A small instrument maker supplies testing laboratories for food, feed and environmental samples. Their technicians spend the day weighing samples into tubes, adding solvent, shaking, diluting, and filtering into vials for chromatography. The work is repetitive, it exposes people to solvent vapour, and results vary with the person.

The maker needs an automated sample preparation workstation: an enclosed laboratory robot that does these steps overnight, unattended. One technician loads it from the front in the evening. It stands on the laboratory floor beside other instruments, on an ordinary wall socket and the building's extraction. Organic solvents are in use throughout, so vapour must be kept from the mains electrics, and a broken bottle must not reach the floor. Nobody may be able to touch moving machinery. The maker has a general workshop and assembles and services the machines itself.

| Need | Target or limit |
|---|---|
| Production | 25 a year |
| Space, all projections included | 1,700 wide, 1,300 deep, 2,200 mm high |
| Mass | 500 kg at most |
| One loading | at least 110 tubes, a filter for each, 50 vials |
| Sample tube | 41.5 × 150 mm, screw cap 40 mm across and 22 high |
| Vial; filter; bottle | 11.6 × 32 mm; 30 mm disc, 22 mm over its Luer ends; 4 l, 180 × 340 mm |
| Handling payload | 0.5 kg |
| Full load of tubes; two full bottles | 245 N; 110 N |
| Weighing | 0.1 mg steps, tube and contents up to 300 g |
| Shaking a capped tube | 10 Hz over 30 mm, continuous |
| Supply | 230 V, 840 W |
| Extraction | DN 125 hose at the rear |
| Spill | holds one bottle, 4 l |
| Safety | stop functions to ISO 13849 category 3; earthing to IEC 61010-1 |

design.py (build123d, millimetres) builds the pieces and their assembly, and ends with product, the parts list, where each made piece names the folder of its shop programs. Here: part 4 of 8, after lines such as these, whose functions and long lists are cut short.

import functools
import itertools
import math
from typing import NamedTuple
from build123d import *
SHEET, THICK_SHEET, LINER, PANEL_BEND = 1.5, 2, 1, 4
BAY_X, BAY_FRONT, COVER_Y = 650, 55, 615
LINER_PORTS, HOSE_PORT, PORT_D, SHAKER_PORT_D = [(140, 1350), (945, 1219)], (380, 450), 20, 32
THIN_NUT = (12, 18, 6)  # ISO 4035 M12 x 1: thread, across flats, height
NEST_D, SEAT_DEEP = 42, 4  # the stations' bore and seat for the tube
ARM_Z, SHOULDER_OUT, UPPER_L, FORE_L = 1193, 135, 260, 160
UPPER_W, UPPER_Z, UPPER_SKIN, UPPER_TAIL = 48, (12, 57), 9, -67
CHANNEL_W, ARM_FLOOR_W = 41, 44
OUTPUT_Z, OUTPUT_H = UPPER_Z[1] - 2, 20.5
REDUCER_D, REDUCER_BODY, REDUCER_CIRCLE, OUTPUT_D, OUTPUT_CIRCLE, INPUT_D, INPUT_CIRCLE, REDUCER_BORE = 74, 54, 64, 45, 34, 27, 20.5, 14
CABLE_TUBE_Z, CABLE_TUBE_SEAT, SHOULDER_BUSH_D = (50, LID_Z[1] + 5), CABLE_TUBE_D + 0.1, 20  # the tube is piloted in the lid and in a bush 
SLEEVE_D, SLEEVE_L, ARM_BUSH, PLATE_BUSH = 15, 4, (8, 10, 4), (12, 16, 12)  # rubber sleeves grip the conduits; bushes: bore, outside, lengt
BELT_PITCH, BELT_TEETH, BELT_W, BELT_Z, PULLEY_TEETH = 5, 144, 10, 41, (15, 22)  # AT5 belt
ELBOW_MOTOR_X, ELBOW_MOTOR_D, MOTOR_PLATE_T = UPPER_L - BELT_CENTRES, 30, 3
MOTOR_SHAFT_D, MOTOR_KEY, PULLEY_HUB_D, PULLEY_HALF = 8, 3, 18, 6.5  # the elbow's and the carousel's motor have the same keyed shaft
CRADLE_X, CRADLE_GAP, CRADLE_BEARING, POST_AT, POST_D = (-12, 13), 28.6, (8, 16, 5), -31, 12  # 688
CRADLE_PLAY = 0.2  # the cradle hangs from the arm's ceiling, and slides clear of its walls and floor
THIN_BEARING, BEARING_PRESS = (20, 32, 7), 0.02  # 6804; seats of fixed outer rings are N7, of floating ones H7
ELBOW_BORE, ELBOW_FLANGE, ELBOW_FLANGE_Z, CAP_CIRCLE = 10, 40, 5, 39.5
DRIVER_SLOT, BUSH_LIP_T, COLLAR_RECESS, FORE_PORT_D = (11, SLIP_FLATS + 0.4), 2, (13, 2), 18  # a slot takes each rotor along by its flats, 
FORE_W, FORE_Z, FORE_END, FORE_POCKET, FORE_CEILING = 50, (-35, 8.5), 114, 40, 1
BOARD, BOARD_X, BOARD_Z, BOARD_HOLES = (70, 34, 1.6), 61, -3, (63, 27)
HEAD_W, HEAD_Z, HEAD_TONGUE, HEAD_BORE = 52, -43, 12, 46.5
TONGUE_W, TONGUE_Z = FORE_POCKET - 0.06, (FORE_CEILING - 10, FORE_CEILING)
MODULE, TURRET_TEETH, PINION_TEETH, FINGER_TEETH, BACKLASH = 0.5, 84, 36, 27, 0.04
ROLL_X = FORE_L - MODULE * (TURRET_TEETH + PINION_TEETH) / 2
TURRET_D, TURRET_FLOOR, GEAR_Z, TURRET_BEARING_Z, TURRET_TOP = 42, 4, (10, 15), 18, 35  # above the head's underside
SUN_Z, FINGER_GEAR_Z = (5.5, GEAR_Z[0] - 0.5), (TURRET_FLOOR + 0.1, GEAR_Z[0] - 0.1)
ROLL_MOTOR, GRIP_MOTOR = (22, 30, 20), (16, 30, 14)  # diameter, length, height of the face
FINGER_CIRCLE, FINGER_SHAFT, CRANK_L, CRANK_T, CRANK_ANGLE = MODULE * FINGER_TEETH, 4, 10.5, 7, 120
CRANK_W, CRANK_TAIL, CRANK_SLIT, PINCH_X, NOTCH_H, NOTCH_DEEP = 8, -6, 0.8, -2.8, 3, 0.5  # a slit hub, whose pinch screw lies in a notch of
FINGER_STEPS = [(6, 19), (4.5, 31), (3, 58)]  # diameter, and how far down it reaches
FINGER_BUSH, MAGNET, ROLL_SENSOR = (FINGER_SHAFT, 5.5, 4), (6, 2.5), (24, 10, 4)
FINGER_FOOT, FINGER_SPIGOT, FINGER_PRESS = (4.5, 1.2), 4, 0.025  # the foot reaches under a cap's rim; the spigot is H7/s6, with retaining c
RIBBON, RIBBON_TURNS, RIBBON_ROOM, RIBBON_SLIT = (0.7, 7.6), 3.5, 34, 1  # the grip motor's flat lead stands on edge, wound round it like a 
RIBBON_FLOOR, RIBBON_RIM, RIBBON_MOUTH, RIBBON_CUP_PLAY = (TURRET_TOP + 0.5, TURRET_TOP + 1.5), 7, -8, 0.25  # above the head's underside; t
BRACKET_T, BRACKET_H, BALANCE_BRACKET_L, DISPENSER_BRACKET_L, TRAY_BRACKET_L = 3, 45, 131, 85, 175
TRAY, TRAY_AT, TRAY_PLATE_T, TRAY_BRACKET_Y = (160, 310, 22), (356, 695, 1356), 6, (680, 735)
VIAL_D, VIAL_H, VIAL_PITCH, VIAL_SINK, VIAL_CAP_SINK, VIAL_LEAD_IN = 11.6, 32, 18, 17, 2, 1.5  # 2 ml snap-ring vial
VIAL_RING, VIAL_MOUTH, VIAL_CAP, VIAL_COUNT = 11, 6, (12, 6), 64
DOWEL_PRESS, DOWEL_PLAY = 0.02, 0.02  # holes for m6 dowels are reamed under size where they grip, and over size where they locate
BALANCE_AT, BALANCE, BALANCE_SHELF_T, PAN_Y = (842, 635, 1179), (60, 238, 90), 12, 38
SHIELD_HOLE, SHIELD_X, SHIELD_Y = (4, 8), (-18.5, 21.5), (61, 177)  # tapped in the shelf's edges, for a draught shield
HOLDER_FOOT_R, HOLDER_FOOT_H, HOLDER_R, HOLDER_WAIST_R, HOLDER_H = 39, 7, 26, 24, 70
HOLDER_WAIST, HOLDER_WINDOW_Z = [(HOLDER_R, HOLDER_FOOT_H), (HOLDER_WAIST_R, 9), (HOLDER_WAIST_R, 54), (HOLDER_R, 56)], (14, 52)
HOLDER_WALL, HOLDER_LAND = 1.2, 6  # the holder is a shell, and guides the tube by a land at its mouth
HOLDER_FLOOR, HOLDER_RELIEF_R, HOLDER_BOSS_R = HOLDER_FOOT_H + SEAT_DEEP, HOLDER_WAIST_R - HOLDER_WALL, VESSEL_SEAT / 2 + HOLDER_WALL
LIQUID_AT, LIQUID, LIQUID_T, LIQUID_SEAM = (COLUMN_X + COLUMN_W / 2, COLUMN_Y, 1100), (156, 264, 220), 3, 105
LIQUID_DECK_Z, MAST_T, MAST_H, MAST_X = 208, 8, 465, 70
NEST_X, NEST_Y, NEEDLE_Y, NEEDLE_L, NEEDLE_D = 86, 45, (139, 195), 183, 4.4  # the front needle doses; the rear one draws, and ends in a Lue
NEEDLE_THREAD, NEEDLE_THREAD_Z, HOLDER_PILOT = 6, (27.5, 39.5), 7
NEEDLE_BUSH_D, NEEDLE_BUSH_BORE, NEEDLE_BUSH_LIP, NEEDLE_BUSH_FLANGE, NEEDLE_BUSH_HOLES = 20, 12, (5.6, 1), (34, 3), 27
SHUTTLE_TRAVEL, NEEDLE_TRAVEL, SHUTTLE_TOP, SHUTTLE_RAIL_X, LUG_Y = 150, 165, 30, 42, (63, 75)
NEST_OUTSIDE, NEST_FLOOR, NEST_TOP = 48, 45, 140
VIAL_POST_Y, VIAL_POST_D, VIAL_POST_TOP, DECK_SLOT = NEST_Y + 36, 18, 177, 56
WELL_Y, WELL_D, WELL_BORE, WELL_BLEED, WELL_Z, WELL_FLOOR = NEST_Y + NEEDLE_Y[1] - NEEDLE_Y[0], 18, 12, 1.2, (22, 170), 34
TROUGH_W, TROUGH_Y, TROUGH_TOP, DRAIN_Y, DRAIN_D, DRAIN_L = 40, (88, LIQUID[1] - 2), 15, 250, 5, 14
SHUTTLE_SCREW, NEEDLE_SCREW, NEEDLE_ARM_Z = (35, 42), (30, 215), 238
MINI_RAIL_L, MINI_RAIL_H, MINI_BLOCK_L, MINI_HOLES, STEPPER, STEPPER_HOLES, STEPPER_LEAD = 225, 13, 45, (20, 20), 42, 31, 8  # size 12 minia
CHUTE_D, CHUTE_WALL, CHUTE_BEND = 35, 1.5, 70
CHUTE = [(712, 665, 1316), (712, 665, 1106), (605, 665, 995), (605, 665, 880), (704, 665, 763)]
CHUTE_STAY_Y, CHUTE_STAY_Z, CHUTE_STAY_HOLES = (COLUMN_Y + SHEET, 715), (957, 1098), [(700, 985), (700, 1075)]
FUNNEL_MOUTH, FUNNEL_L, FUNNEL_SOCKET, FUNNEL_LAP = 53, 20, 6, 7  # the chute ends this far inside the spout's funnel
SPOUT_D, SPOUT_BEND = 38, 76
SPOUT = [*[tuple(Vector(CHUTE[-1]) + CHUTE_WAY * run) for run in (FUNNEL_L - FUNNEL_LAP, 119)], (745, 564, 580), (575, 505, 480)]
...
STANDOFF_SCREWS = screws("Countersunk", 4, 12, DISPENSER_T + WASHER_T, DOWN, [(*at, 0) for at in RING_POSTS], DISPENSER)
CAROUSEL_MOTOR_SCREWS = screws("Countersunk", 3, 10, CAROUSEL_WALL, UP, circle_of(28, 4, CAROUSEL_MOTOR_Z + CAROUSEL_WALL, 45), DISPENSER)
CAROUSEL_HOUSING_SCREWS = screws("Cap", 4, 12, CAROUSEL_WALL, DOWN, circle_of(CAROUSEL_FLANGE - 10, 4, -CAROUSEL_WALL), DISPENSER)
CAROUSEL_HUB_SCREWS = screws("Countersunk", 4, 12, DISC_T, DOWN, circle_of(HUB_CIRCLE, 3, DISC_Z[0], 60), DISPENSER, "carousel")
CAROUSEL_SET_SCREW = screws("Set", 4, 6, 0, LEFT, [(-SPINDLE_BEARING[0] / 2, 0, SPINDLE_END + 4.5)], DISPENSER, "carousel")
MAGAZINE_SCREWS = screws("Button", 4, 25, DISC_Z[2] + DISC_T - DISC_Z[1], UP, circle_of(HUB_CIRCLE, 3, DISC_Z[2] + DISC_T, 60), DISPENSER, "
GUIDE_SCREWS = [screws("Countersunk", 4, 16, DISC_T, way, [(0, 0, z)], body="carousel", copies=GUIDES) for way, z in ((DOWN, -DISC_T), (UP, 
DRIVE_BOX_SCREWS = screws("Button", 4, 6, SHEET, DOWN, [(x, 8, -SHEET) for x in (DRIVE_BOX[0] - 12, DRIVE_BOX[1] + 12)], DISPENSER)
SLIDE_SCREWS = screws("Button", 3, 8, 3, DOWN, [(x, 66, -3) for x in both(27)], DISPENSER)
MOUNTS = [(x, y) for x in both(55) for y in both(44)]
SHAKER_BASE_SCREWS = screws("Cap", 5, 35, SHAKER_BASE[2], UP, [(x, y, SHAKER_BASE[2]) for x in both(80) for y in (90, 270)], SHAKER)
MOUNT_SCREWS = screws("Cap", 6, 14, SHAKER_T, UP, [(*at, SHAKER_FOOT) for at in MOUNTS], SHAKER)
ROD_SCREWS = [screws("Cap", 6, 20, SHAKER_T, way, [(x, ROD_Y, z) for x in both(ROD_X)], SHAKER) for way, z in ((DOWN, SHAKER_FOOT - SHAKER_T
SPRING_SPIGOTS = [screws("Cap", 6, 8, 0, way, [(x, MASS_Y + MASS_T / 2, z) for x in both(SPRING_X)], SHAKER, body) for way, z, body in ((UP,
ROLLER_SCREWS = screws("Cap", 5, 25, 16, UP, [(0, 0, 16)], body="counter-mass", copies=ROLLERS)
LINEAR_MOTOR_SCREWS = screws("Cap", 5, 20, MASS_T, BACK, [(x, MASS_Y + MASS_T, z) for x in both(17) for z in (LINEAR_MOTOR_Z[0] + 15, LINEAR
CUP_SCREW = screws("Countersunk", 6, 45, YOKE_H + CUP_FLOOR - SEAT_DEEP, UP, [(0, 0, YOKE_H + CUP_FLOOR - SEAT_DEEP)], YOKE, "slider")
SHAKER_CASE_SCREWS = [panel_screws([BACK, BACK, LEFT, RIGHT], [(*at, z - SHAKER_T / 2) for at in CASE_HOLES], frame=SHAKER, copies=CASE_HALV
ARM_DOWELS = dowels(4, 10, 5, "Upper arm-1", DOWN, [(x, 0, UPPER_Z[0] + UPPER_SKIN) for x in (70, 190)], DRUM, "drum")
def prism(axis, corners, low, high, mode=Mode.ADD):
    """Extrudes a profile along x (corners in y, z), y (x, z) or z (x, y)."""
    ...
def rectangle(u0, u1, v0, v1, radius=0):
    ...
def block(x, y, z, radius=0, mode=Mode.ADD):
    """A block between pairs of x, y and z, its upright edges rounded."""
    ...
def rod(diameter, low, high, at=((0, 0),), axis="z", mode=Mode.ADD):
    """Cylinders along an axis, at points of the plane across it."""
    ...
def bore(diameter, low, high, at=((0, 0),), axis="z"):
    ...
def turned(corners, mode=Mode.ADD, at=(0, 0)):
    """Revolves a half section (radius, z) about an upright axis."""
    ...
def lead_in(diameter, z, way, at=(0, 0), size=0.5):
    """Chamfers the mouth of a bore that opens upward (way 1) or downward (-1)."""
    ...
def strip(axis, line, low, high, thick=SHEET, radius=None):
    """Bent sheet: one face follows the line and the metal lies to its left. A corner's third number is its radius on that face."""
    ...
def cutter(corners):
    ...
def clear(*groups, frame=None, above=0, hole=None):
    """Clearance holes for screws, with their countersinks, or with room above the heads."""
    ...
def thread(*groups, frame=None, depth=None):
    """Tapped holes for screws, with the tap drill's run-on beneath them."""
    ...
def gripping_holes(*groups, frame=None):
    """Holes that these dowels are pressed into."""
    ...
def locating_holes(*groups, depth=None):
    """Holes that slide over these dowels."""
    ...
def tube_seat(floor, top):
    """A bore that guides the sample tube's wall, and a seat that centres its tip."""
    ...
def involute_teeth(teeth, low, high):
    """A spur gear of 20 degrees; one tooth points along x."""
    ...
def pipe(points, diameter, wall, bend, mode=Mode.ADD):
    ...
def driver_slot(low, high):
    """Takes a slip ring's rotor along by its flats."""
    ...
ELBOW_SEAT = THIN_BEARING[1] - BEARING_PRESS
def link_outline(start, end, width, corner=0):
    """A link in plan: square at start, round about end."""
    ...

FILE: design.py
def make_upper_arm():
    (low, top), elbow = UPPER_Z, (UPPER_L, 0)
    floor, ceiling = low + UPPER_SKIN, top - UPPER_SKIN
    with BuildPart() as arm:
        prism("z", link_outline(UPPER_TAIL, UPPER_L, UPPER_W), low, top)
        prism("z", link_outline(UPPER_TAIL - 1, UPPER_L, ARM_FLOOR_W), low, floor, CUT)
        prism("z", link_outline(UPPER_TAIL - 1, UPPER_L, CHANNEL_W), floor, ceiling, CUT)
        block((36, 230), both(7), (floor, ceiling), 7)  # a rib between the belt's runs
        rod(POST_D, floor, ceiling, [(POST_AT, 0)])
        prism("z", link_outline(UPPER_TAIL - 1, ELBOW_MOTOR_X + 2, PULLEY_HUB_D + 2), ceiling, top, CUT)
        bore(6.5, ceiling, top, [tuple((DRUM.inverse() * seat).position)[:2] for seat in MOTOR_PLATE_SCREWS.places])  # room to tension the belt
        bore(OUTPUT_D, OUTPUT_Z, top)
        lead_in(OUTPUT_D, top, 1, size=0.3)
        bore(SHOULDER_BUSH_D, ceiling, top)
        bore(ELBOW_SEAT, top - THIN_BEARING[2], top, [elbow])
        bore(THIN_BEARING[1] - 3, ceiling, top, [elbow])
        lead_in(ELBOW_SEAT, top, 1, elbow)
        bore(ARM_BUSH[1], 10, UPPER_W, [(0, 27)], "y")
        clear(OUTPUT_SCREWS, above=5)
        thread(ARM_FLOOR_SCREWS, DRUM_BASE_SCREWS, ELBOW_CAP_SCREWS)
        gripping_holes(ARM_DOWELS)
    return arm.part


def make_upper_arm_floor():
    low, elbow = UPPER_Z[0], (UPPER_L, 0)
    with BuildPart() as floor:
        prism("z", link_outline(UPPER_TAIL, UPPER_L, ARM_FLOOR_W - 0.06), low, low + UPPER_SKIN)
        bore(ELBOW_SEAT, low, low + THIN_BEARING[2], [elbow])
        bore(THIN_BEARING[1] - 3, low, low + UPPER_SKIN, [elbow])
        lead_in(ELBOW_SEAT, low, -1, elbow)
        clear(ARM_FLOOR_SCREWS, DRUM_BASE_SCREWS)
        bore(8, low, low + UPPER_SKIN)
        bore(4, low, low + UPPER_SKIN, [(UPPER_L - ELBOW_STOP_R, 0)])
        locating_holes(ARM_DOWELS, depth=UPPER_SKIN + 1)
    return floor.part


def make_motor_plate():  # with the cradle it clamps the arm's top
    with BuildPart() as plate:
        block((-12.5, ELBOW_MOTOR_D / 2), both(UPPER_W / 2), (-MOTOR_PLATE_T, 0), 3)
        bore(13, -MOTOR_PLATE_T, 0)
        clear(MOTOR_PLATE_SCREWS._replace(grip=MOTOR_PLATE_T), ELBOW_MOTOR_SCREWS)
    return plate.part


CRADLE_BEARING_Z = BELT_Z - PULLEY_HALF - 0.5 - CRADLE_BEARING[2]


CRADLE_SEAT = CRADLE_BEARING[1] - BEARING_PRESS / 2


def make_pulley_cradle():  # carries the motor shaft's end against the belt's pull; its set screw tensions the belt
    low, top, base = UPPER_Z[0] + UPPER_SKIN + CRADLE_PLAY, UPPER_Z[1] - UPPER_SKIN, BELT_Z - PULLEY_HALF - 1
    key = (CRADLE.inverse() * TENSION_SCREW.places[0]).position
    with BuildPart() as cradle:
        block(CRADLE_X, both(CHANNEL_W / 2 - CRADLE_PLAY), (low, top))
        block(both(20), both(CRADLE_GAP / 2), (base, top), mode=CUT)
        bore(CRADLE_SEAT, CRADLE_BEARING_Z, base)
        bore(CRADLE_BEARING[1] - 2, CRADLE_BEARING_Z - 0.5, base)
        lead_in(CRADLE_SEAT, base, 1, size=0.3)
        thread(MOTOR_PLATE_SCREWS, TENSION_SCREW, frame=CRADLE)
        bore(CLEARANCE[4], CRADLE_X[0], key.X, [(0, key.Z)], "x")
    return cradle.part


ELBOW_TOP, KEY_Z, KEY_DEPTH = UPPER_Z[1] + 6, (BELT_Z - 5, BELT_Z + 5), 1.8
COLLAR_SEAT, CAP_WEB_Z = ELBOW_TOP - COLLAR_RECESS[1], (UPPER_Z[1] + 7, UPPER_Z[1] + 12 - SLEEVE_L)


def make_elbow_shaft():
    r, seat = THIN_BEARING[0] / 2, UPPER_Z[0]
    with BuildPart() as shaft:
        turned([(0, ELBOW_FLANGE_Z), (ELBOW_FLANGE / 2 - 0.5, ELBOW_FLANGE_Z), (ELBOW_FLANGE / 2 - 0.02, ELBOW_FLANGE_Z + 0.5), (ELBOW_FLANGE / 2 - 0.02, seat - 0.7), (r + 1.7, seat - 0.7), (r + 1.7, seat), (r, seat),
                (r, ELBOW_TOP - 0.8), (r - 0.8, ELBOW_TOP), (0, ELBOW_TOP)])
        bore(ELBOW_BORE, 0, ELBOW_TOP)
        bore(COLLAR_RECESS[0], COLLAR_SEAT, ELBOW_TOP)
        prism("x", rectangle(-1.5, 1.5, *KEY_Z, 1.5), r - KEY_DEPTH, r + 1, CUT)  # DIN 6885 key 3 x 3
        thread(ELBOW_SCREWS, depth=8)
    return shaft.part


def spacer(length):
    with BuildPart() as ring:
        rod(THIN_BEARING[0] + 3.5, 0, length)
        bore(THIN_BEARING[0] + 0.1, 0, length)
    return ring.part


def make_long_spacer():
    return spacer(BELT_Z - PULLEY_HALF - UPPER_Z[0] - THIN_BEARING[2])


def make_short_spacer():
    return spacer(UPPER_Z[1] - THIN_BEARING[2] - BELT_Z - PULLEY_HALF)


def make_elbow_cap():
    z = UPPER_Z[1]
    with BuildPart() as cap:
        turned([(0, z), (UPPER_W / 2 - 0.5, z), (UPPER_W / 2 - 0.5, z + 3), (16.5, z + 3), (16.5, z + 7.5), (14.5, z + 9.5), (9.5, z + 9.5), (9.5, z + 12), (0, z + 12)])
        bore(28, z, CAP_WEB_Z[0])
        bore(SLEEVE_D, CAP_WEB_Z[1], z + 12)
        driver_slot(*CAP_WEB_Z)
        clear(ELBOW_CAP_SCREWS, frame=DRUM * Pos(UPPER_L, 0, 0))
    return cap.part


# ================================================================ forearm and gripper
def make_forearm():
    low, half = FORE_Z[0] + SHEET, FORE_POCKET / 2
    with BuildPart() as arm:
        prism("z", link_outline(FORE_END, 0, FORE_W), low, FORE_Z[1])
        prism("z", link_outline(FORE_END + 1, 0, FORE_POCKET), low, BOARD_Z, CUT)
        prism("z", link_outline(25, 0, FORE_POCKET, 5.5), BOARD_Z, FORE_CEILING, CUT)
        block((34, 88), both(half), (BOARD_Z, FORE_CEILING), 5.5, CUT)  # room for the board's leads
        block((15, 45), both(7.5), (BOARD_Z, FORE_CEILING), mode=CUT)
        block((96.5, FORE_END + 8), both(half), (BOARD_Z, FORE_CEILING), 5.5, CUT)
        bore(ELBOW_FLANGE, ELBOW_FLANGE_Z, FORE_Z[1])
        lead_in(ELBOW_FLANGE, FORE_Z[1], 1)
        bore(FORE_PORT_D, FORE_CEILING, FORE_Z[1])
        clear(ELBOW_SCREWS, TONGUE_SCREWS)
        thread(BOARD_SCREWS, FORE_COVER_SCREWS, frame=FOREARM)
        thread(ELBOW_STOP, depth=FORE_Z[1] - FORE_CEILING + 1)
    return arm.part


def make_forearm_cover():
    with BuildPart() as cover:
        prism("z", link_outline(FORE_END - 0.3, 0, FORE_W, 1), FORE_Z[0], FORE_Z[0] + SHEET)
        clear(FORE_COVER_SCREWS)
    return cover.part


def make_head():
    low, top, axis, motor = HEAD_Z + SHEET, FORE_Z[1], [(FORE_L, 0)], [(ROLL_X, 0)]
    ledge, deck = HEAD_Z + TURRET_BEARING_Z, HEAD_Z + TURRET_BEARING_Z + 2 * THIN_BEARING[2]
    with BuildPart() as head:
        prism("z", link_outline(FORE_END, FORE_L, HEAD_W), low, top)
        block((FORE_END - HEAD_TONGUE, FORE_END), both(TONGUE_W / 2), TONGUE_Z)
        bore(TURRET_D + 2.5, low, ledge - 2, axis)
        bore(21, low, ledge - 2, motor)
        bore(THIN_BEARING[1] - 3, low, top, axis)
        bore(THIN_BEARING[1], ledge, top, axis)
        bore(HEAD_BORE, deck, top, axis)
        block((FORE_END + 3, FORE_L - 10), both(18), (deck, top), 3.5, CUT)
        bore(ROLL_MOTOR[0] + 0.5, HEAD_Z + ROLL_MOTOR[2], top, motor)
        bore(8, low, top, motor)
        block((FORE_END + 3, FORE_END + 16), (4, 18), (deck - 12, deck), 3.5, CUT)
        lead_in(THIN_BEARING[1], deck, 1, axis[0])
        bore(ARM_BUSH[1], FORE_END - 1, FORE_END + 7, [(12.5, deck - 6.5)], "x")
        bore(7, FORE_END - 1, ROLL_X, [(0, HEAD_Z + 7)], "x")  # the key reaches the pinion here
        clear(ROLL_MOTOR_SCREWS, above=3)
        thread(TONGUE_SCREWS, depth=11)
        thread(HEAD_LID_SCREWS, HEAD_COVER_SCREWS, KEEPER_SCREWS)
    return head.part


def make_head_lid():
    with BuildPart() as lid:
        prism("z", link_outline(FORE_END, FORE_L, HEAD_W, 1), FORE_Z[1], FORE_Z[1] + THICK_SHEET)
        clear(HEAD_LID_SCREWS, ROLL_SENSOR_SCREWS)
    return lid.part


def make_head_cover():
    with BuildPart() as cover:
        prism("z", link_outline(FORE_END, FORE_L, HEAD_W, 1), HEAD_Z, HEAD_Z + SHEET)
        bore(TURRET_D + 1, HEAD_Z, HEAD_Z + SHEET, [(FORE_L, 0)])
        clear(HEAD_COVER_SCREWS)
    return cover.part


CLIP_Z, CLIP_GROOVE = TURRET_BEARING_Z + 2 * THIN_BEARING[2], 1.3  # DIN 471 groove


def make_turret():
    r = THIN_BEARING[0] / 2
    with BuildPart() as turret:
        involute_teeth(TURRET_TEETH, *GEAR_Z)
        turned([(0, GEAR_Z[1]), (r + 1, GEAR_Z[1]), (r + 1, TURRET_BEARING_Z), (r, TURRET_BEARING_Z), (r, CLIP_Z), (r - 0.5, CLIP_Z), (r - 0.5, CLIP_Z + CLIP_GROOVE), (r, CLIP_Z + CLIP_GROOVE), (r, TURRET_TOP - 0.4), (r - 0.4, TURRET_TOP), (0, TURRET_TOP)])
        bore(GRIP_MOTOR[0] + 0.1, GRIP_MOTOR[2], TURRET_TOP)
        bore(6.5, *GEAR_Z)
        bore(FINGER_SHAFT + 0.5, *GEAR_Z, circle_of(2 * FINGER_CIRCLE, 3))
        bore(FINGER_BUSH[1], GEAR_Z[0], GEAR_Z[0] + FINGER_BUSH[2], circle_of(2 * FINGER_CIRCLE, 3))
        clear(GRIP_MOTOR_SCREWS, above=3)
        thread(TURRET_SCREWS, depth=6)
    return turret.part


RIBBON_R = (GRIP_MOTOR[0] + RIBBON[0]) / 2, (RIBBON_ROOM - RIBBON[0]) / 2  # on the motor, and at the cup's wall


def make_ribbon_cup():  # keeps the wound lead off circlip, screws and roll motor; the lid shuts it in, and the roll motor keys it
    (under, floor), top, r = RIBBON_FLOOR, FORE_Z[1] - HEAD_Z - RIBBON_CUP_PLAY, HEAD_BORE / 2 - RIBBON_CUP_PLAY
    with BuildPart() as cup:
        turned([(0, CLIP_Z), (r - 0.5, CLIP_Z), (r, CLIP_Z + 0.5), (r, top), (0, top)])
        bore(RIBBON_ROOM, floor, top)
        bore(RIBBON_ROOM, CLIP_Z, under)
        bore(GRIP_MOTOR[0] + 1.5, under, floor)
        bore(HEAD["Button"][4] + 4, CLIP_Z, under, [tuple((HEAD_AXIS.inverse() * seat).position)[:2] for seat in KEEPER_SCREWS.places])
        bore(ROLL_MOTOR[0] + 2 * RIBBON_CUP_PLAY, CLIP_Z, top, [(ROLL_X - FORE_L, 0)])
        block((-r, RIBBON_MOUTH), both(r), (floor + RIBBON_RIM, top), mode=CUT)
        block((-r, 0), [RIBBON_ROOM / 2 - y for y in (RIBBON_SLIT, 0)], (floor, top), mode=CUT)  # the lead is bonded into this slit
        block((RIBBON_MOUTH, 0), (0, RIBBON_ROOM / 2), (floor, top), mode=CUT)
    return cup.part


def make_turret_floor():
    with BuildPart() as floor:
        rod(TURRET_D, 0, TURRET_FLOOR)
        rod(7, TURRET_FLOOR, GEAR_Z[0], circle_of(32, 3, start=60))
        bore(9.5, 0, TURRET_FLOOR)
        bore(FINGER_BUSH[1], 0, TURRET_FLOOR, circle_of(2 * FINGER_CIRCLE, 3))
        clear(TURRET_SCREWS)
    return floor.part


def make_pinion():
    with BuildPart() as pinion:
        involute_teeth(PINION_TEETH, *GEAR_Z)
        rod(10, 4, GEAR_Z[0])
        bore(4, 4, GEAR_Z[1])
        thread(PINION_SET_SCREW)
    return pinion.part


def make_sun_gear():
    with BuildPart() as sun:
        involute_teeth(FINGER_TEETH, *SUN_Z)
        rod(8.5, 0.5, SUN_Z[0])
        bore(3, 0.5, GEAR_Z[0])
        thread(SUN_SET_SCREW)
    return sun.part


def make_finger_gear():
    r, low, top = FINGER_SHAFT / 2 - 0.015, -0.5 - CRANK_T, GEAR_Z[1] - 0.5
    with BuildPart() as gear:
        involute_teeth(FINGER_TEETH, *FINGER_GEAR_Z)
        turned([(0, low), (r - 0.3, low), (r, low + 0.3), (r, top - 0.3), (r - 0.3, top), (0, top)])
        block((-3, NOTCH_DEEP - FINGER_SHAFT / 2), both(3), [low + CRANK_T / 2 + z for z in both(NOTCH_H / 2)], mode=CUT)
    return gear.part


def make_crank():
    z, half, tip = (-0.5 - CRANK_T, -0.5), CRANK_W / 2, CRANK_L + CRANK_W / 2
    with BuildPart() as crank:
        prism("z", [(CRANK_TAIL, -half, 1), (tip, -half, half - 0.1), (tip, half, half - 0.1), (CRANK_TAIL, half, 1)], *z)
        bore(FINGER_SHAFT, *z)
        bore(FINGER_SPIGOT, *z, [(CRANK_L, 0)])
        block((CRANK_TAIL, 0), both(CRANK_SLIT / 2), z, mode=CUT)
        clear(CRANK_SCREWS[0])
        thread(CRANK_SCREWS[0], depth=CRANK_W)
    return crank.part


def make_finger():
    (d0, z0), (d1, z1), (d2, z2) = [(d / 2, -z) for d, z in FINGER_STEPS]
    foot, toe, spigot = FINGER_FOOT[0] / 2, z2 + FINGER_FOOT[1], (FINGER_SPIGOT + FINGER_PRESS) / 2
    with BuildPart() as finger:
        turned([(0, z2), (foot - 0.4, z2), (foot, z2 + 0.4), (foot, toe), (d2, toe), (d2, z1 - 1), (d1, z1), (d1, z0 - 1), (d0, z0), (d0, 0), (spigot, 0), (spigot, CRANK_T - 0.6), (spigot - 0.3, CRANK_T - 0.2), (0, CRANK_T - 0.2)])
    return finger.part


def make_gripper_board():
    with BuildPart() as board:
        block(both(BOARD[0] / 2), both(BOARD[1] / 2), (0, BOARD[2]))
        bore(2.7, 0, BOARD[2], [(x, y) for x in both(BOARD_HOLES[0] / 2) for y in both(BOARD_HOLES[1] / 2)])
    return board.part


# ================================================================ shelves and balance
def gusset(length):
    """A wall bracket: the wall at x = 0, the shelf on z = 0."""
    t, relief = BRACKET_T, 2 * BRACKET_T + 0.5
    prism("y", [(-length, -relief), (-length, -14, 2), (-12, -BRACKET_H), (-relief, -BRACKET_H), (-relief, -relief)], -t, 0)
    strip("x", [(28, 0), (-t, 0), (-t, -10)], -length, -relief, t)
    strip("z", [(0, -30), (0, 0), (-10, 0)], -BRACKET_H, -relief, t)


def make_balance_bracket():
    with BuildPart() as bracket:
        gusset(BALANCE_BRACKET_L)
        clear(WALL_SCREWS, SHELF_TOP_SCREWS, frame=BALANCE_BRACKETS[0])
    return bracket.part


def make_dispenser_bracket():
    with BuildPart() as bracket:
        gusset(DISPENSER_BRACKET_L)
        clear(WALL_SCREWS, DISPENSER_SCREWS, frame=DISPENSER_BRACKETS[0])
    return bracket.part


def make_tray_bracket():
    with BuildPart() as bracket:
        gusset(TRAY_BRACKET_L)
        clear(TRAY_WALL_SCREWS, TRAY_TOP_SCREWS, frame=TRAY_BRACKETS[0])
    return bracket.part


def make_tray_plate():
    with BuildPart() as plate:
        block(both(TRAY[0] / 2), both(TRAY[1] / 2), (-TRAY_PLATE_T, 0), 3)
        thread(TRAY_TOP_SCREWS, frame=VIALS, depth=TRAY_PLATE_T + 1)
        bore(4 - DOWEL_PRESS, -TRAY_PLATE_T, 0, TRAY_PINS)
    return plate.part


def make_vial_tray():
    with BuildPart() as tray:
        block(both(TRAY[0] / 2), both(TRAY[1] / 2), (0, TRAY[2]), 2)
        with Locations(*[(*at, TRAY[2]) for at in VIAL_PLACES[VIAL_COUNT:]]):
            add(cutter([(0, -VIAL_SINK), (6, -VIAL_SINK), (6, -VIAL_LEAD_IN), (6 + VIAL_LEAD_IN, 0), (0, 0)]), mode=CUT)
        bore(VIAL_CAP[0] + 0.3, TRAY[2] - VIAL_CAP_SINK, TRAY[2], VIAL_PLACES[:VIAL_COUNT])  # seats for the caps
        bore(4.2, 0, TRAY[2], TRAY_PINS)
    return tray.part


def make_balance_shelf():
    (left, right), front, middle, (size, depth) = (-36, 39), -2, -BALANCE_SHELF_T / 2, SHIELD_HOLE
    with BuildPart() as shelf:
        block((left, right), (front, BALANCE[1] + 2), (-BALANCE_SHELF_T, 0))
        clear(BALANCE_SCREWS)
        thread(SHELF_TOP_SCREWS, frame=WEIGHING)
        for diameter, deep in ((size, depth), (size - PITCH[size], depth + 2)):
            bore(diameter, front, front + deep, [(x, middle) for x in SHIELD_X], "y")
            bore(diameter, left, left + deep, [(y, middle) for y in SHIELD_Y], "x")
    return shelf.part


PAN = WEIGHING * Pos(0, PAN_Y, BALANCE[2] + 33)


def make_tube_holder():  # the balance's pan: its weight comes off the weighing range, so its bore is relieved and its foot hollow
    land, step = HOLDER_H - HOLDER_LAND, HOLDER_RELIEF_R - NEST_D / 2
    with BuildPart() as holder:
        turned([(0, 0), (HOLDER_FOOT_R, 0), (HOLDER_FOOT_R, HOLDER_FOOT_H), *HOLDER_WAIST, (HOLDER_R, HOLDER_H), (0, HOLDER_H)])
        tube_seat(HOLDER_FLOOR, HOLDER_H)
        turned([(0, HOLDER_FLOOR), (HOLDER_RELIEF_R, HOLDER_FLOOR), (HOLDER_RELIEF_R, land - step), (NEST_D / 2, land), (0, land)], CUT)
        for radius, top in ((HOLDER_FOOT_R, HOLDER_FOOT_H), (HOLDER_WAIST_R, HOLDER_FLOOR)):
            turned(rectangle(HOLDER_BOSS_R, radius - HOLDER_WALL, 0, top - HOLDER_WALL), CUT)
        for axis in "xy":
            prism(axis, rectangle(-8, 8, *HOLDER_WINDOW_Z, 7), -30, 30, CUT)
        clear(PAN_SCREW, frame=PAN)
    return holder.part


# ================================================================ liquid module
LIQUID_TOP, LIQUID_RELIEF = LIQUID_DECK_Z + 8, 2 * LIQUID_T + 0.5


def make_liquid_chassis():
    (width, depth, _), t = LIQUID, LIQUID_T
    x, y = CHUTE[0][0] - LIQUID_AT[0], CHUTE[0][1] - LIQUID_AT[1]
    with BuildPart() as chassis:
        strip("y", [(0, LIQUID_TOP), (0, 0), (width - t - 0.2, 0)], SHEET + LIQUID_RELIEF, depth + MAST_T + 3, t)
        strip("z", [(0, 20), (0, SHEET), (24, SHEET)], LIQUID_RELIEF, LIQUID_DECK_Z - 1, t)
        block((x - 35, width + 10), (0, y + 20), (-1, t + 1), 6, CUT)
        clear(LIQUID_SCREWS, LIQUID_WALL_SCREWS[0], MAST_SCREWS, SHUTTLE_STOPS._replace(grip=t), frame=LIQUID_MODULE)
        bore(DRAIN_D + 4, 0, t, [(NEST_X, DRAIN_Y)])
        thread(*LIQUID_FRONT_SCREWS, MINI_RAIL_SCREWS[0], TROUGH_SCREWS, frame=LIQUID_MODULE, depth=t + 1)
    return chassis.part

def make_liquid_wall():
    (width, depth, _), t = LIQUID, LIQUID_T
    with BuildPart() as wall:
        block((width - t, width), (SHEET + LIQUID_RELIEF, depth + MAST_T + 3), (0, LIQUID_TOP))
        strip("z", [(width - 24, SHEET), (width, SHEET), (width, 20)], LIQUID_RELIEF, LIQUID_DECK_Z - 1, t)
        clear(LIQUID_WALL_SCREWS[1])
        bore(11, width - t - 1, width + 1, [tuple((LIQUID_MODULE.inverse() * seat).position)[1:] for seat in LIQUID_SCREWS.places], "x")  # the driver passes here
        thread(*LIQUID_FRONT_SCREWS, depth=t + 1)
    return wall.part


def make_liquid_lower_front():
    with BuildPart() as front:
        prism("y", rectangle(0.5, LIQUID[0], 0, LIQUID_SEAM - 0.25, 1), 0, SHEET)
        clear(LIQUID_FRONT_SCREWS[0])
    return front.part


def make_liquid_upper_front():
    with BuildPart() as front:
        prism("y", rectangle(0.5, LIQUID[0], LIQUID_SEAM + 0.25, LIQUID[2], 1)[:2] + rectangle(0.5, LIQUID[0], 0, LIQUID[2], 18)[2:], 0, SHEET)
        clear(LIQUID_FRONT_SCREWS[1])
    return front.part


def make_liquid_deck():
    z = (LIQUID_DECK_Z, LIQUID_TOP)
    with BuildPart() as deck:
        block((LIQUID_T, LIQUID[0] - LIQUID_T), (2.5, LIQUID[1]), z)
        block((NEST_X - DECK_SLOT / 2, NEST_X + DECK_SLOT / 2), (NEST_Y - DECK_SLOT / 2, WELL_Y + 14), z, DECK_SLOT / 2, CUT)
        bore(CHUTE_D + 0.1, *z, [(CHUTE[0][0] - LIQUID_AT[0], CHUTE[0][1] - LIQUID_AT[1])])
        bore(NEEDLE_BUSH_D, *z, [(NEST_X, y) for y in NEEDLE_Y])
        bore(22.2, *z, [NEEDLE_SCREW])
        block((MAST_X - 10, MAST_X + 10), (LIQUID[1] - 11, LIQUID[1] + 6), z, 3.5, CUT)
        clear(STEPPER_SCREWS[1], frame=LIQUID_MODULE)
        thread(*LIQUID_WALL_SCREWS, CHUTE_SET_SCREW)
        thread(NEEDLE_BUSH_SCREWS, frame=LIQUID_MODULE, depth=LIQUID_TOP - LIQUID_DECK_Z + 1)
    return deck.part


def make_needle_bush():  # its lip strips tube and filter off the rising needle without touching that; the tip parks free in the wide bore
    (lip, land), (flange, top) = NEEDLE_BUSH_LIP, NEEDLE_BUSH_FLANGE
    r, wide, low = NEEDLE_BUSH_D / 2 - 0.05, NEEDLE_BUSH_BORE / 2, LIQUID_DECK_Z - LIQUID_TOP - land
    with BuildPart() as bush:
        turned([(lip / 2, low), (r - 0.5, low), (r, low + 0.5), (r, 0), (flange / 2, 0), (flange / 2, top), (wide, top), (wide, low + land + DRILL_CONE * (wide - lip / 2)), (lip / 2, low + land)])
        clear(NEEDLE_BUSH_SCREWS, frame=NEEDLE_BUSHES[0])
    return bush.part


def make_mast():
    left, right, top = LIQUID_T, LIQUID[0] - LIQUID_T, LIQUID_TOP
    y = (LIQUID[1], LIQUID[1] + MAST_T)
    with BuildPart() as mast:
        prism("y", [(left, LIQUID_T, 4), (right, LIQUID_T, 4), (right, top), (MAST_X + 16, top, 8), (MAST_X + 16, MAST_H, 3), (MAST_X - 20, MAST_H, 3), (MAST_X - 20, top, 8), (left, top)], *y)
        bore(22.2, *y, [SHUTTLE_SCREW], "y")
        bore(PLATE_BUSH[1], *y, [(NEEDLE_SCREW[0], 140)], "y")
        clear(STEPPER_SCREWS[0], frame=LIQUID_MODULE)
        thread(*LIQUID_WALL_SCREWS, MAST_SCREWS)
        thread(MINI_RAIL_SCREWS[1], NEEDLE_STOPS, frame=LIQUID_MODULE, depth=MAST_T + 1)
    return mast.part


def make_shuttle():  # its rail runs beside the needles' line, clear of drips
    low, left, right, tail = LIQUID_T + MINI_RAIL_H, SHUTTLE_SCREW[0] - 13, NEST_X + NEST_OUTSIDE / 2, WELL_D / 2 + 4
    front, rear = NEST_Y - 25, WELL_Y + WELL_D / 2 + 3
    with BuildPart() as shuttle:
        prism("z", [(left, front, 4), (right, front, 4), (right, rear, 4), (NEST_X - tail, rear, 4), (NEST_X - tail, LUG_Y[1], 8.5), (left, LUG_Y[1])], low, SHUTTLE_TOP)
        block((left, SHUTTLE_SCREW[0] + 13), LUG_Y, (SHUTTLE_TOP, SHUTTLE_SCREW[1] + 13))
        bore(10.3, LUG_Y[0] - 1, LUG_Y[1] + 1, [SHUTTLE_SCREW], "y")
        bore(WELL_D - 0.08, WELL_Z[0], SHUTTLE_TOP, [(NEST_X, WELL_Y)])
        bore(7, low, SHUTTLE_TOP, [(NEST_X, WELL_Y)])
        lead_in(WELL_D - 0.08, SHUTTLE_TOP, 1, (NEST_X, WELL_Y))
        clear(MINI_BLOCK_SCREWS[0], VIAL_POST_SCREW, frame=LIQUID_MODULE, above=8)
        thread(LEAD_NUT_SCREWS[0], frame=LIQUID_MODULE, depth=13)
        thread(NEST_SCREW, frame=LIQUID_MODULE, depth=SHUTTLE_TOP - low + 1)
    return shuttle.part


def make_tube_nest():  # it still guides the tube when a rising needle lifts that against the deck
    r = NEST_OUTSIDE / 2
    with BuildPart() as nest:
        turned([(0, SHUTTLE_TOP), (r - 0.5, SHUTTLE_TOP), (r, SHUTTLE_TOP + 0.5), (r, NEST_TOP - 0.5), (r - 0.5, NEST_TOP), (0, NEST_TOP)])
        tube_seat(NEST_FLOOR, NEST_TOP)
        clear(NEST_SCREW)
    return nest.part


def make_wash_well():  # solvent pumped through a needle rises round it, then bleeds away into the trough
    with BuildPart() as well:
        rod(WELL_D, *WELL_Z)
        turned([(0, WELL_FLOOR - DRILL_CONE * WELL_BORE / 2), (WELL_BORE / 2, WELL_FLOOR), (WELL_BORE / 2, WELL_Z[1]), (0, WELL_Z[1])], CUT)
        bore(WELL_BLEED, WELL_Z[0], WELL_FLOOR)
        lead_in(WELL_BORE, WELL_Z[1], 1, size=1.5)
    return well.part


def make_drip_trough():  # lies under both needles and the wash well's whole travel, and falls to its drain
    (front, rear), half, drain = TROUGH_Y, TROUGH_W / 2, [(NEST_X, DRAIN_Y)]
    with BuildPart() as trough:
        block((NEST_X - half, NEST_X + half), TROUGH_Y, (LIQUID_T, TROUGH_TOP), 2)
        for x, y in TROUGH_LUGS:
            block((x - 8, x + 5), (y - 5, y + 5), (LIQUID_T, LIQUID_T + 3), 2)
        fall = [(front + 2, TROUGH_TOP), (front + 2, LIQUID_T + 5), (DRAIN_Y, LIQUID_T + 2), (rear - 2, LIQUID_T + 2.5), (rear - 2, TROUGH_TOP)]
        prism("x", fall, NEST_X - half + 2, NEST_X + half - 2, CUT)
        rod(DRAIN_D, -DRAIN_L, LIQUID_T, drain)
        bore(DRAIN_D - 2, -DRAIN_L, TROUGH_TOP, drain)
        clear(TROUGH_SCREWS)
    return trough.part


VIAL_POST = LIQUID_MODULE * Pos(NEST_X, VIAL_POST_Y, SHUTTLE_TOP)


def make_vial_post():  # holds a vial, with the filter laid on its mouth, as high as the tube's cap
    top = VIAL_POST_TOP - SHUTTLE_TOP
    with BuildPart() as post:
        rod(VIAL_POST_D, 0, top)
        turned([(0, top - VIAL_SINK - DRILL_CONE * 6), (6, top - VIAL_SINK), (6, top), (0, top)], CUT)
        lead_in(12, top, 1, size=VIAL_LEAD_IN)
        thread(VIAL_POST_SCREW, frame=VIAL_POST)
    return post.part


PROBES_AT = [(NEST_X + 24, y + 4) for y in NEEDLE_Y]


def make_needle_arm():
    z, back = (NEEDLE_ARM_Z, NEEDLE_ARM_Z + 10), LIQUID[1] - MINI_RAIL_H
    left, front = NEEDLE_SCREW[0] - 14, NEEDLE_Y[0] - 14
    with BuildPart() as arm:
        prism("z", [(left, back, 4), (left, NEEDLE_SCREW[1] - 14, 4), (NEST_X - 14, NEEDLE_SCREW[1] - 14, 8), (NEST_X - 14, front, 4), (NEST_X + 34, front, 4), (NEST_X + 34, NEEDLE_Y[1] + 18, 4), (NEST_X + 14, NEEDLE_Y[1] + 18, 8), (NEST_X + 14, back, 4)], *z)
        block((MAST_X - 16, MAST_X + 16), (back - 7, back), (z[1], z[0] + 40))
        bore(10.3, *z, [NEEDLE_SCREW])
        bore(HOLDER_PILOT, *z, [(NEST_X, y) for y in NEEDLE_Y])
        bore(6, *z, PROBES_AT)
        clear(HOLDER_SCREWS, frame=LIQUID_MODULE)
        clear(MINI_BLOCK_SCREWS[1], frame=LIQUID_MODULE)
        thread(LEAD_NUT_SCREWS[1], frame=LIQUID_MODULE, depth=11)
    return arm.part


def make_needle_holder():
    pilot = HOLDER_PILOT / 2 - 0.03
    with BuildPart() as holder:
        turned([(0, -10), (pilot - 0.4, -10), (pilot, -9.3), (pilot, 0), (11, 0), (11, 30), (10, 31), (6, 31), (6, 39), (5.5, 39.5), (0, 39.5)])
        bore(NEEDLE_D + 0.1, -10, 40)
        bore(NEEDLE_THREAD - PITCH[NEEDLE_THREAD], NEEDLE_THREAD_Z[0] - 4, 40)
        bore(NEEDLE_THREAD, NEEDLE_THREAD_Z[0] - 2, 40)
        thread(HOLDER_SCREWS, frame=NEEDLES[0])
    return holder.part


def make_chute():
    with BuildPart() as chute:
        pipe(CHUTE, CHUTE_D, CHUTE_WALL, CHUTE_BEND)
    return chute.part


def make_chute_stay():  # holds the chute's upright run to the column's side
    (low, top), (x, y, _) = CHUTE_STAY_Z, CHUTE[2]
    with BuildPart() as stay:
        strip("y", [(LIQUID_AT[0], top), (LIQUID_AT[0], low), (x, low)], *CHUTE_STAY_Y, THICK_SHEET)
        bore(CHUTE_D + 0.05, low, low + THICK_SHEET, [(x, y)])
        clear(CHUTE_STAY_SCREWS, hole=CLEARANCE[6])
    return stay.part


def make_funnel():
    socket, throat, mouth = SPOUT_D / 2 + 0.05, SPOUT_D / 2 - CHUTE_WALL, FUNNEL_MOUTH / 2
    with BuildPart() as funnel:
        turned([(socket, -FUNNEL_SOCKET), (socket + 2, -FUNNEL_SOCKET), (socket + 2, 0), (mouth + 2, FUNNEL_L - 6), (mouth + 2, FUNNEL_L), (mouth, FUNNEL_L), (throat, 1), (throat, 0), (socket, 0)])
    return funnel.part


def make_spout():
    with BuildPart() as spout:
        pipe(SPOUT, SPOUT_D, CHUTE_WALL, SPOUT_BEND)
    return spout.part


def make_spout_flange():
    _, y, z = SPOUT_FLANGE
    with BuildPart() as flange:
        prism("x", rectangle(y - 45, y + 45, z - 36, z + 36, 5), BAY_X + SHEET, BAY_X + SHEET + SPOUT_FLANGE_T)
        with BuildSketch(Plane(origin=(BAY_X, y, z), x_dir=(0, SPOUT_WAY.Y, SPOUT_WAY.Z), z_dir=RIGHT)):
            Ellipse(SPOUT_D / 2 / SPOUT_WAY.X + 1.7, SPOUT_D / 2 + 0.1)
        extrude(amount=2 * SPOUT_FLANGE_T, mode=CUT)
        thread(SPOUT_SCREWS)
    return flange.part


# ================================================================ filter dispenser
def make_dispenser_plate():
    with BuildPart() as plate:
        block(both(DISPENSER_W / 2), both(DISPENSER_W / 2), (0, DISPENSER_T), 30)
        bore(SPINDLE_BEARING[1] - 4, 0, DISPENSER_T)  # its rim keeps the bearings in their housing
        filter_gap(DROP_ANGLE, 9, 0, DISPENSER_T)
        clear(STANDOFF_SCREWS)
        thread(DISPENSER_SCREWS, DRIVE_BOX_SCREWS, SLIDE_SCREWS, CAROUSEL_HOUSING_SCREWS, frame=DISPENSER, depth=DISPENSER_T + 1)
    return plate.part


def filter_gap(angle, width, low, high, inner=LUER_GAP):
    """The cross through which a filter drops, on the filters' circle."""
    r, turn = FILTER_CIRCLE / 2, Rot(0, 0, angle)
    inward, outward = ([(r + side * width / 2, 16.5, 1), (r + side * width / 2, gap / 2, 1), (r + side * 12, gap / 2, 1)] for side, gap in ((-1, inner), (1, LUER_GAP)))
    half = inward[::-1] + outward
    prism("z", [(*tuple((turn * Pos(x, y)).position)[:2], c) for x, y, c in half + [(x, -y, c) for x, y, c in half[::-1]]], low, high, CUT)


def make_dispenser_ring():
    with BuildPart() as ring:
        rod(DISPENSER_W - 4, 0, RING_H)
        bore(DISPENSER_W - 14, 0, RING_H)
    return ring.part


def make_ring_plate():  # the columns stand on it, above the wheel
    with BuildPart() as plate:
        block(both(DISPENSER_W / 2), both(DISPENSER_W / 2), (0, RING_PLATE_T), 30)
        bore(HUB_D + 6, 0, RING_PLATE_T)
        filter_gap(LOAD_ANGLE, 9, 0, RING_PLATE_T)
        bore(CLEARANCE[4], 0, RING_PLATE_T, RING_POSTS)
    return plate.part


def carousel_disc(low, inner=LUER_GAP):
    rod(DISC_D, low, low + DISC_T)
    for k in range(FILTER_COLUMNS):
        filter_gap(360 * k / FILTER_COLUMNS, 7, low, low + DISC_T, inner)


DISCS = [DISPENSER * Pos(0, 0, z) for z in DISC_Z]


def make_lower_disc():
    with BuildPart() as disc:
        carousel_disc(0)
        bore(HUB_NECK + 0.2, 0, DISC_T)
        clear(CAROUSEL_HUB_SCREWS, frame=DISCS[0])
        clear(GUIDE_SCREWS[0], frame=DISCS[2])
    return disc.part


def make_upper_disc():
    low = DISC_Z[2] + DISC_T + GUIDE_L
    with BuildPart() as disc:
        carousel_disc(low, MALE_GAP)
        bore(95, low, low + DISC_T)
        clear(GUIDE_SCREWS[1], frame=DISPENSER)
    return disc.part


NEXT_COLUMN, GROOVE_FLOOR = Pos(-FILTER_CIRCLE / 2, 0) * Rot(0, 0, 180 / FILTER_COLUMNS) * Pos(FILTER_CIRCLE / 2, 0), -FILTER_D / 2 - 0.6
GUIDE_SIDE = [tuple((NEXT_COLUMN * Pos(*at)).position)[:2] for at in ((-7, -9), (-3, -9), (-3, GROOVE_FLOOR), (3, GROOVE_FLOOR), (3, -9), (7, -9))]
GUIDE_SECTION = GUIDE_SIDE + [(x, -y) for x, y in GUIDE_SIDE[::-1]]


def make_filter_guide():
    with BuildPart() as guide:
        prism("z", GUIDE_SECTION, 0, GUIDE_L)
        thread(*GUIDE_SCREWS, frame=GUIDES[0])
    return guide.part


SPINDLE_CLIP_Z, KEYWAY_Z = -2 * SPINDLE_BEARING[2], (SPINDLE_END, -13)


def make_carousel_hub():  # stands in its own bearings; the motor's keyed shaft only turns it
    low, top, r, neck, journal = DISC_Z[0] + DISC_T, DISC_Z[1], HUB_D / 2, HUB_NECK / 2, SPINDLE_BEARING[0] / 2 + 0.005
    groove = [(journal, SPINDLE_CLIP_Z - CLIP_GROOVE), (9.5, SPINDLE_CLIP_Z - CLIP_GROOVE), (9.5, SPINDLE_CLIP_Z), (journal, SPINDLE_CLIP_Z)]
    with BuildPart() as hub:
        turned([(0, SPINDLE_END), (journal - 0.5, SPINDLE_END), (journal, SPINDLE_END + 0.5), *groove, (journal, 0), (neck, 0), (neck, low), (r, low), (r, top), (neck, top), (neck, top + 3.5), (neck - 0.5, top + 4), (0, top + 4)])
        bore(MOTOR_SHAFT_D, *KEYWAY_Z)
        bore(16, KEYWAY_Z[1], top + 4)
        lead_in(MOTOR_SHAFT_D, SPINDLE_END, -1)
        keyway(KEYWAY_Z)
        thread(CAROUSEL_HUB_SCREWS, depth=17)
        thread(CAROUSEL_SET_SCREW)
    return hub.part


def keyway(z):
    """For the key of a motor's shaft."""
    block((0, MOTOR_SHAFT_D / 2 + 1.4), both(MOTOR_KEY / 2), z, mode=CUT)


def make_carousel_housing():
    r, flange, seat = SPINDLE_BEARING[1] / 2 + 4, CAROUSEL_FLANGE / 2, SPINDLE_BEARING[1]
    with BuildPart() as housing:
        turned([(0, CAROUSEL_MOTOR_Z), (r - 0.5, CAROUSEL_MOTOR_Z), (r, CAROUSEL_MOTOR_Z + 0.5), (r, -CAROUSEL_WALL), (flange, -CAROUSEL_WALL), (flange, 0), (0, 0)])
        bore(seat, SPINDLE_CLIP_Z, 0)
        bore(seat - 5, CAROUSEL_MOTOR_Z + CAROUSEL_WALL, 0)
        bore(22.05, CAROUSEL_MOTOR_Z, 0)
        lead_in(seat, 0, 1)
        bore(5.5, -r - 1, 0, [(0, SPINDLE_END + 4.5)], "x")  # for the hub's set screw
        clear(CAROUSEL_HOUSING_SCREWS, CAROUSEL_MOTOR_SCREWS)
    return housing.part


def make_carousel_spacer():  # passes through the ring plate
    with BuildPart() as ring:
        rod(HUB_D, DISC_Z[1] + DISC_T, DISC_Z[2])
        bore(HUB_NECK + 0.2, DISC_Z[1] + DISC_T, DISC_Z[2])
        clear(MAGAZINE_SCREWS)
    return ring.part


def make_drive_box():
    (x0, x1, y0, y1, low), relief = DRIVE_BOX, 2 * SHEET + 0.5
    with BuildPart() as box:
        strip("y", [(x0 - 20, -SHEET), (x0, -SHEET), (x0, low), (x1, low), (x1, -SHEET), (x1 + 20, -SHEET)], y0 + relief, y1 - relief)
        strip("x", [(y0, -6), (y0, low), (y1, low), (y1, low + 75)], x0 + relief, x1 - relief)
        bore(PORT_D, x1 - 5, x1 + 1, [(LINER_PORTS[0][0] - DISPENSER_AT[1], LINER_PORTS[0][1] - DISPENSER_AT[2])], "x")
        clear(DRIVE_BOX_SCREWS)
    return box.part


def track(below, above, end, half, mode=Mode.ADD):
    """A band along the filter's way down, along the slope and into its nest, between two distances from it."""
    r, foot, fall = FILTER_CIRCLE / 2, SLIDE_NEST - FILTER_D / 2, math.tan(math.radians(SLIDE_SLOPE))

    def side(d):
        def slope(y):
            return (y, (foot - y) * fall + d / math.cos(math.radians(SLIDE_SLOPE)) - SLIDE_DROP)

        run_out = [slope(end)] if end < foot else [slope(foot + d * math.tan(math.radians(SLIDE_SLOPE / 2))), (end, d - SLIDE_DROP)]
        return [(r + d, 0), (*slope(r + d), SLIDE_BEND - d), *run_out]

    prism("x", side(below) + side(above)[::-1], -half, half, mode)


def make_filter_slide():  # lays the filter flat on a tongue, female end up, where the fingers get round its rim
    r, walls_end = FILTER_CIRCLE / 2, SLIDE_NEST - 28
    with BuildPart() as slide:
        track(-6.5, 7, walls_end, 19)
        track(-17, -3.5, SLIDE_NEST + 13, 9.5)
        block(both(33), (r - 20, r - 6), (-3, 0), 3)
        track(-3.5, 4, walls_end, 16, CUT)
        track(-14, 8, SLIDE_NEST + 2.2, 4, CUT)  # for the Luer ends; its end stops the filter
        prism("x", [(r - 5, 0), (r - 3.5, -8), (r + 4, -8), (r + 5.5, 0)], -17.5, 17.5, CUT)
        block(both(10), (SLIDE_NEST - 16, SLIDE_NEST + 14), (-SLIDE_DROP - 5, -SLIDE_DROP), mode=CUT)  # the step keeps it from bouncing back
        clear(SLIDE_SCREWS)
    return slide.part


# ================================================================ shaker
def make_shaker_base():
    with BuildPart() as base:
        block(both(SHAKER_BASE[0] / 2), (-80, SHAKER_BASE[1] - 80), (0, SHAKER_BASE[2]))
        clear(SHAKER_BASE_SCREWS)
        bore(6, SHAKER_BASE[2] - 15, SHAKER_BASE[2], MOUNTS)
        bore(6 - PITCH[6], SHAKER_BASE[2] - 17, SHAKER_BASE[2], MOUNTS)
    return base.part


def shaker_plate(top):
    block(both(SHAKER_W / 2), both(SHAKER_DEEP / 2), (top - SHAKER_T, top), 3)
    thread(*SHAKER_CASE_SCREWS)


def make_shaker_foot():
    with BuildPart() as foot:
        shaker_plate(SHAKER_FOOT)
        clear(MOUNT_SCREWS, ROD_SCREWS[0])
        thread(SPRING_SPIGOTS[0], depth=SHAKER_T + 1)
    return foot.part


def make_shaker_top():
    with BuildPart() as top:
        shaker_plate(SHAKER_TOP)
        bore(100, SHAKER_TOP - SHAKER_T, SHAKER_TOP)
    return top.part


def make_shaker_case():
    x, y = SHAKER_W / 2 + SHEET, SHAKER_DEEP / 2 + SHEET
    with BuildPart() as case:
        strip("z", [(x, 0.25), (x, y), (-x, y), (-x, 0.25)], SHAKER_FOOT - SHAKER_T - 4, SHAKER_TOP + 4)
        bore(SHAKER_PORT_D, y - 5, y + 1, [(0, sum(LINEAR_MOTOR_Z) / 2)], "y")
        bore(THIN_NUT[0] + 0.5, y - 5, y + 1, [(sum(CLAMP_SHANK) / 2, CLAMP_SENSOR_Z)], "y")
        clear(*SHAKER_CASE_SCREWS)
    return case.part


def make_guide_rod():
    with BuildPart() as guide:
        rod(ROD_D, 0, CLAMP_PLATE_Z - SHAKER_FOOT)
        thread(*ROD_SCREWS, frame=SHAKER * Pos(ROD_X, ROD_Y, SHAKER_FOOT))
    return guide.part


def make_clamping_plate():  # ties the rods' tops to the case and stops the counter-mass
    z = (CLAMP_PLATE_Z, CLAMP_PLATE_Z + SHAKER_T)
    with BuildPart() as plate:
        shaker_plate(z[1])
        block(both(40), both(26), z, 12, CUT)
        clear(ROD_SCREWS[1])
    return plate.part


def make_counter_mass():
    seat, top = SHAKER_FOOT + SPRING_L, CLAMP_PLATE_Z - MASS_PLAY
    side = [(12, SHAKER_FOOT + MASS_PLAY, 2), (12, seat, 5), (MASS_HALF, seat, 3), (MASS_HALF, top, 3)]
    with BuildPart() as mass:
        prism("y", side + [(-x, *rest) for x, *rest in side[::-1]], MASS_Y, MASS_Y + MASS_T)
        bore(PLATE_BUSH[1], MASS_Y, MASS_Y + MASS_T, [(0, sum(LINEAR_MOTOR_Z) / 2)], "y")
        low, high = (YOKE_Z + FOLLOWER_Z + end + side * (FOLLOWER_D / 2 + 1) for end, side in zip(SHAKER_RANGE, both(1)))
        prism("y", rectangle(*both(FOLLOWER_D / 2 + 0.1), low, high, FOLLOWER_D / 2), MASS_Y, MASS_Y + MASS_T, CUT)  # the yoke's follower runs here, so the round slider can't turn
        bore(RELEASE_D - DOWEL_PRESS, MASS_Y, MASS_Y + MASS_T, [(x, RELEASE_AT[1]) for x in both(RELEASE_AT[0])], "y")
        clear(LINEAR_MOTOR_SCREWS)
        thread(ROLLER_SCREWS, frame=SHAKER, depth=MASS_T + 1)
        thread(SPRING_SPIGOTS[1])
    return mass.part


CLAMP_SPRING_X, CLAMP_SPRING_Z = 32, (3, CLAMP_PIVOT[1] - 4)


def make_yoke():
    with BuildPart() as yoke:
        half = [(38, -10), (38, 10), (8, 10, 6.5), (8, MASS_Y - 1, 2)]
        prism("z", half + [(-x, *rest) for x, *rest in half[::-1]], 0, YOKE_H)
        bore(5, MASS_Y - 13, MASS_Y, [(0, FOLLOWER_Z)], "y")
        bore(5 - PITCH[5], MASS_Y - 15, MASS_Y, [(0, FOLLOWER_Z)], "y")
        for side in both(1):
            block(sorted((side * 7, side * 45)), both(CLAMP_T / 2 + 0.15), (CLAMP_PIVOT[1] - 7.5, YOKE_H), 2.1, CUT)
        bore(8.5, CLAMP_SPRING_Z[0], YOKE_H, [(x, 0) for x in both(CLAMP_SPRING_X)])
        bore(4 - DOWEL_PRESS, -11, 11, [(x, CLAMP_PIVOT[1]) for x in both(CLAMP_PIVOT[0])], "y")
        clear(CUP_SCREW)
    return yoke.part

def make_tube_cup():
    with BuildPart() as cup:
        rod(NEST_D + 5, YOKE_H, YOKE_H + CUP_H)
        tube_seat(YOKE_H + CUP_FLOOR, YOKE_H + CUP_H)
        clear(CUP_SCREW)
    return cup.part
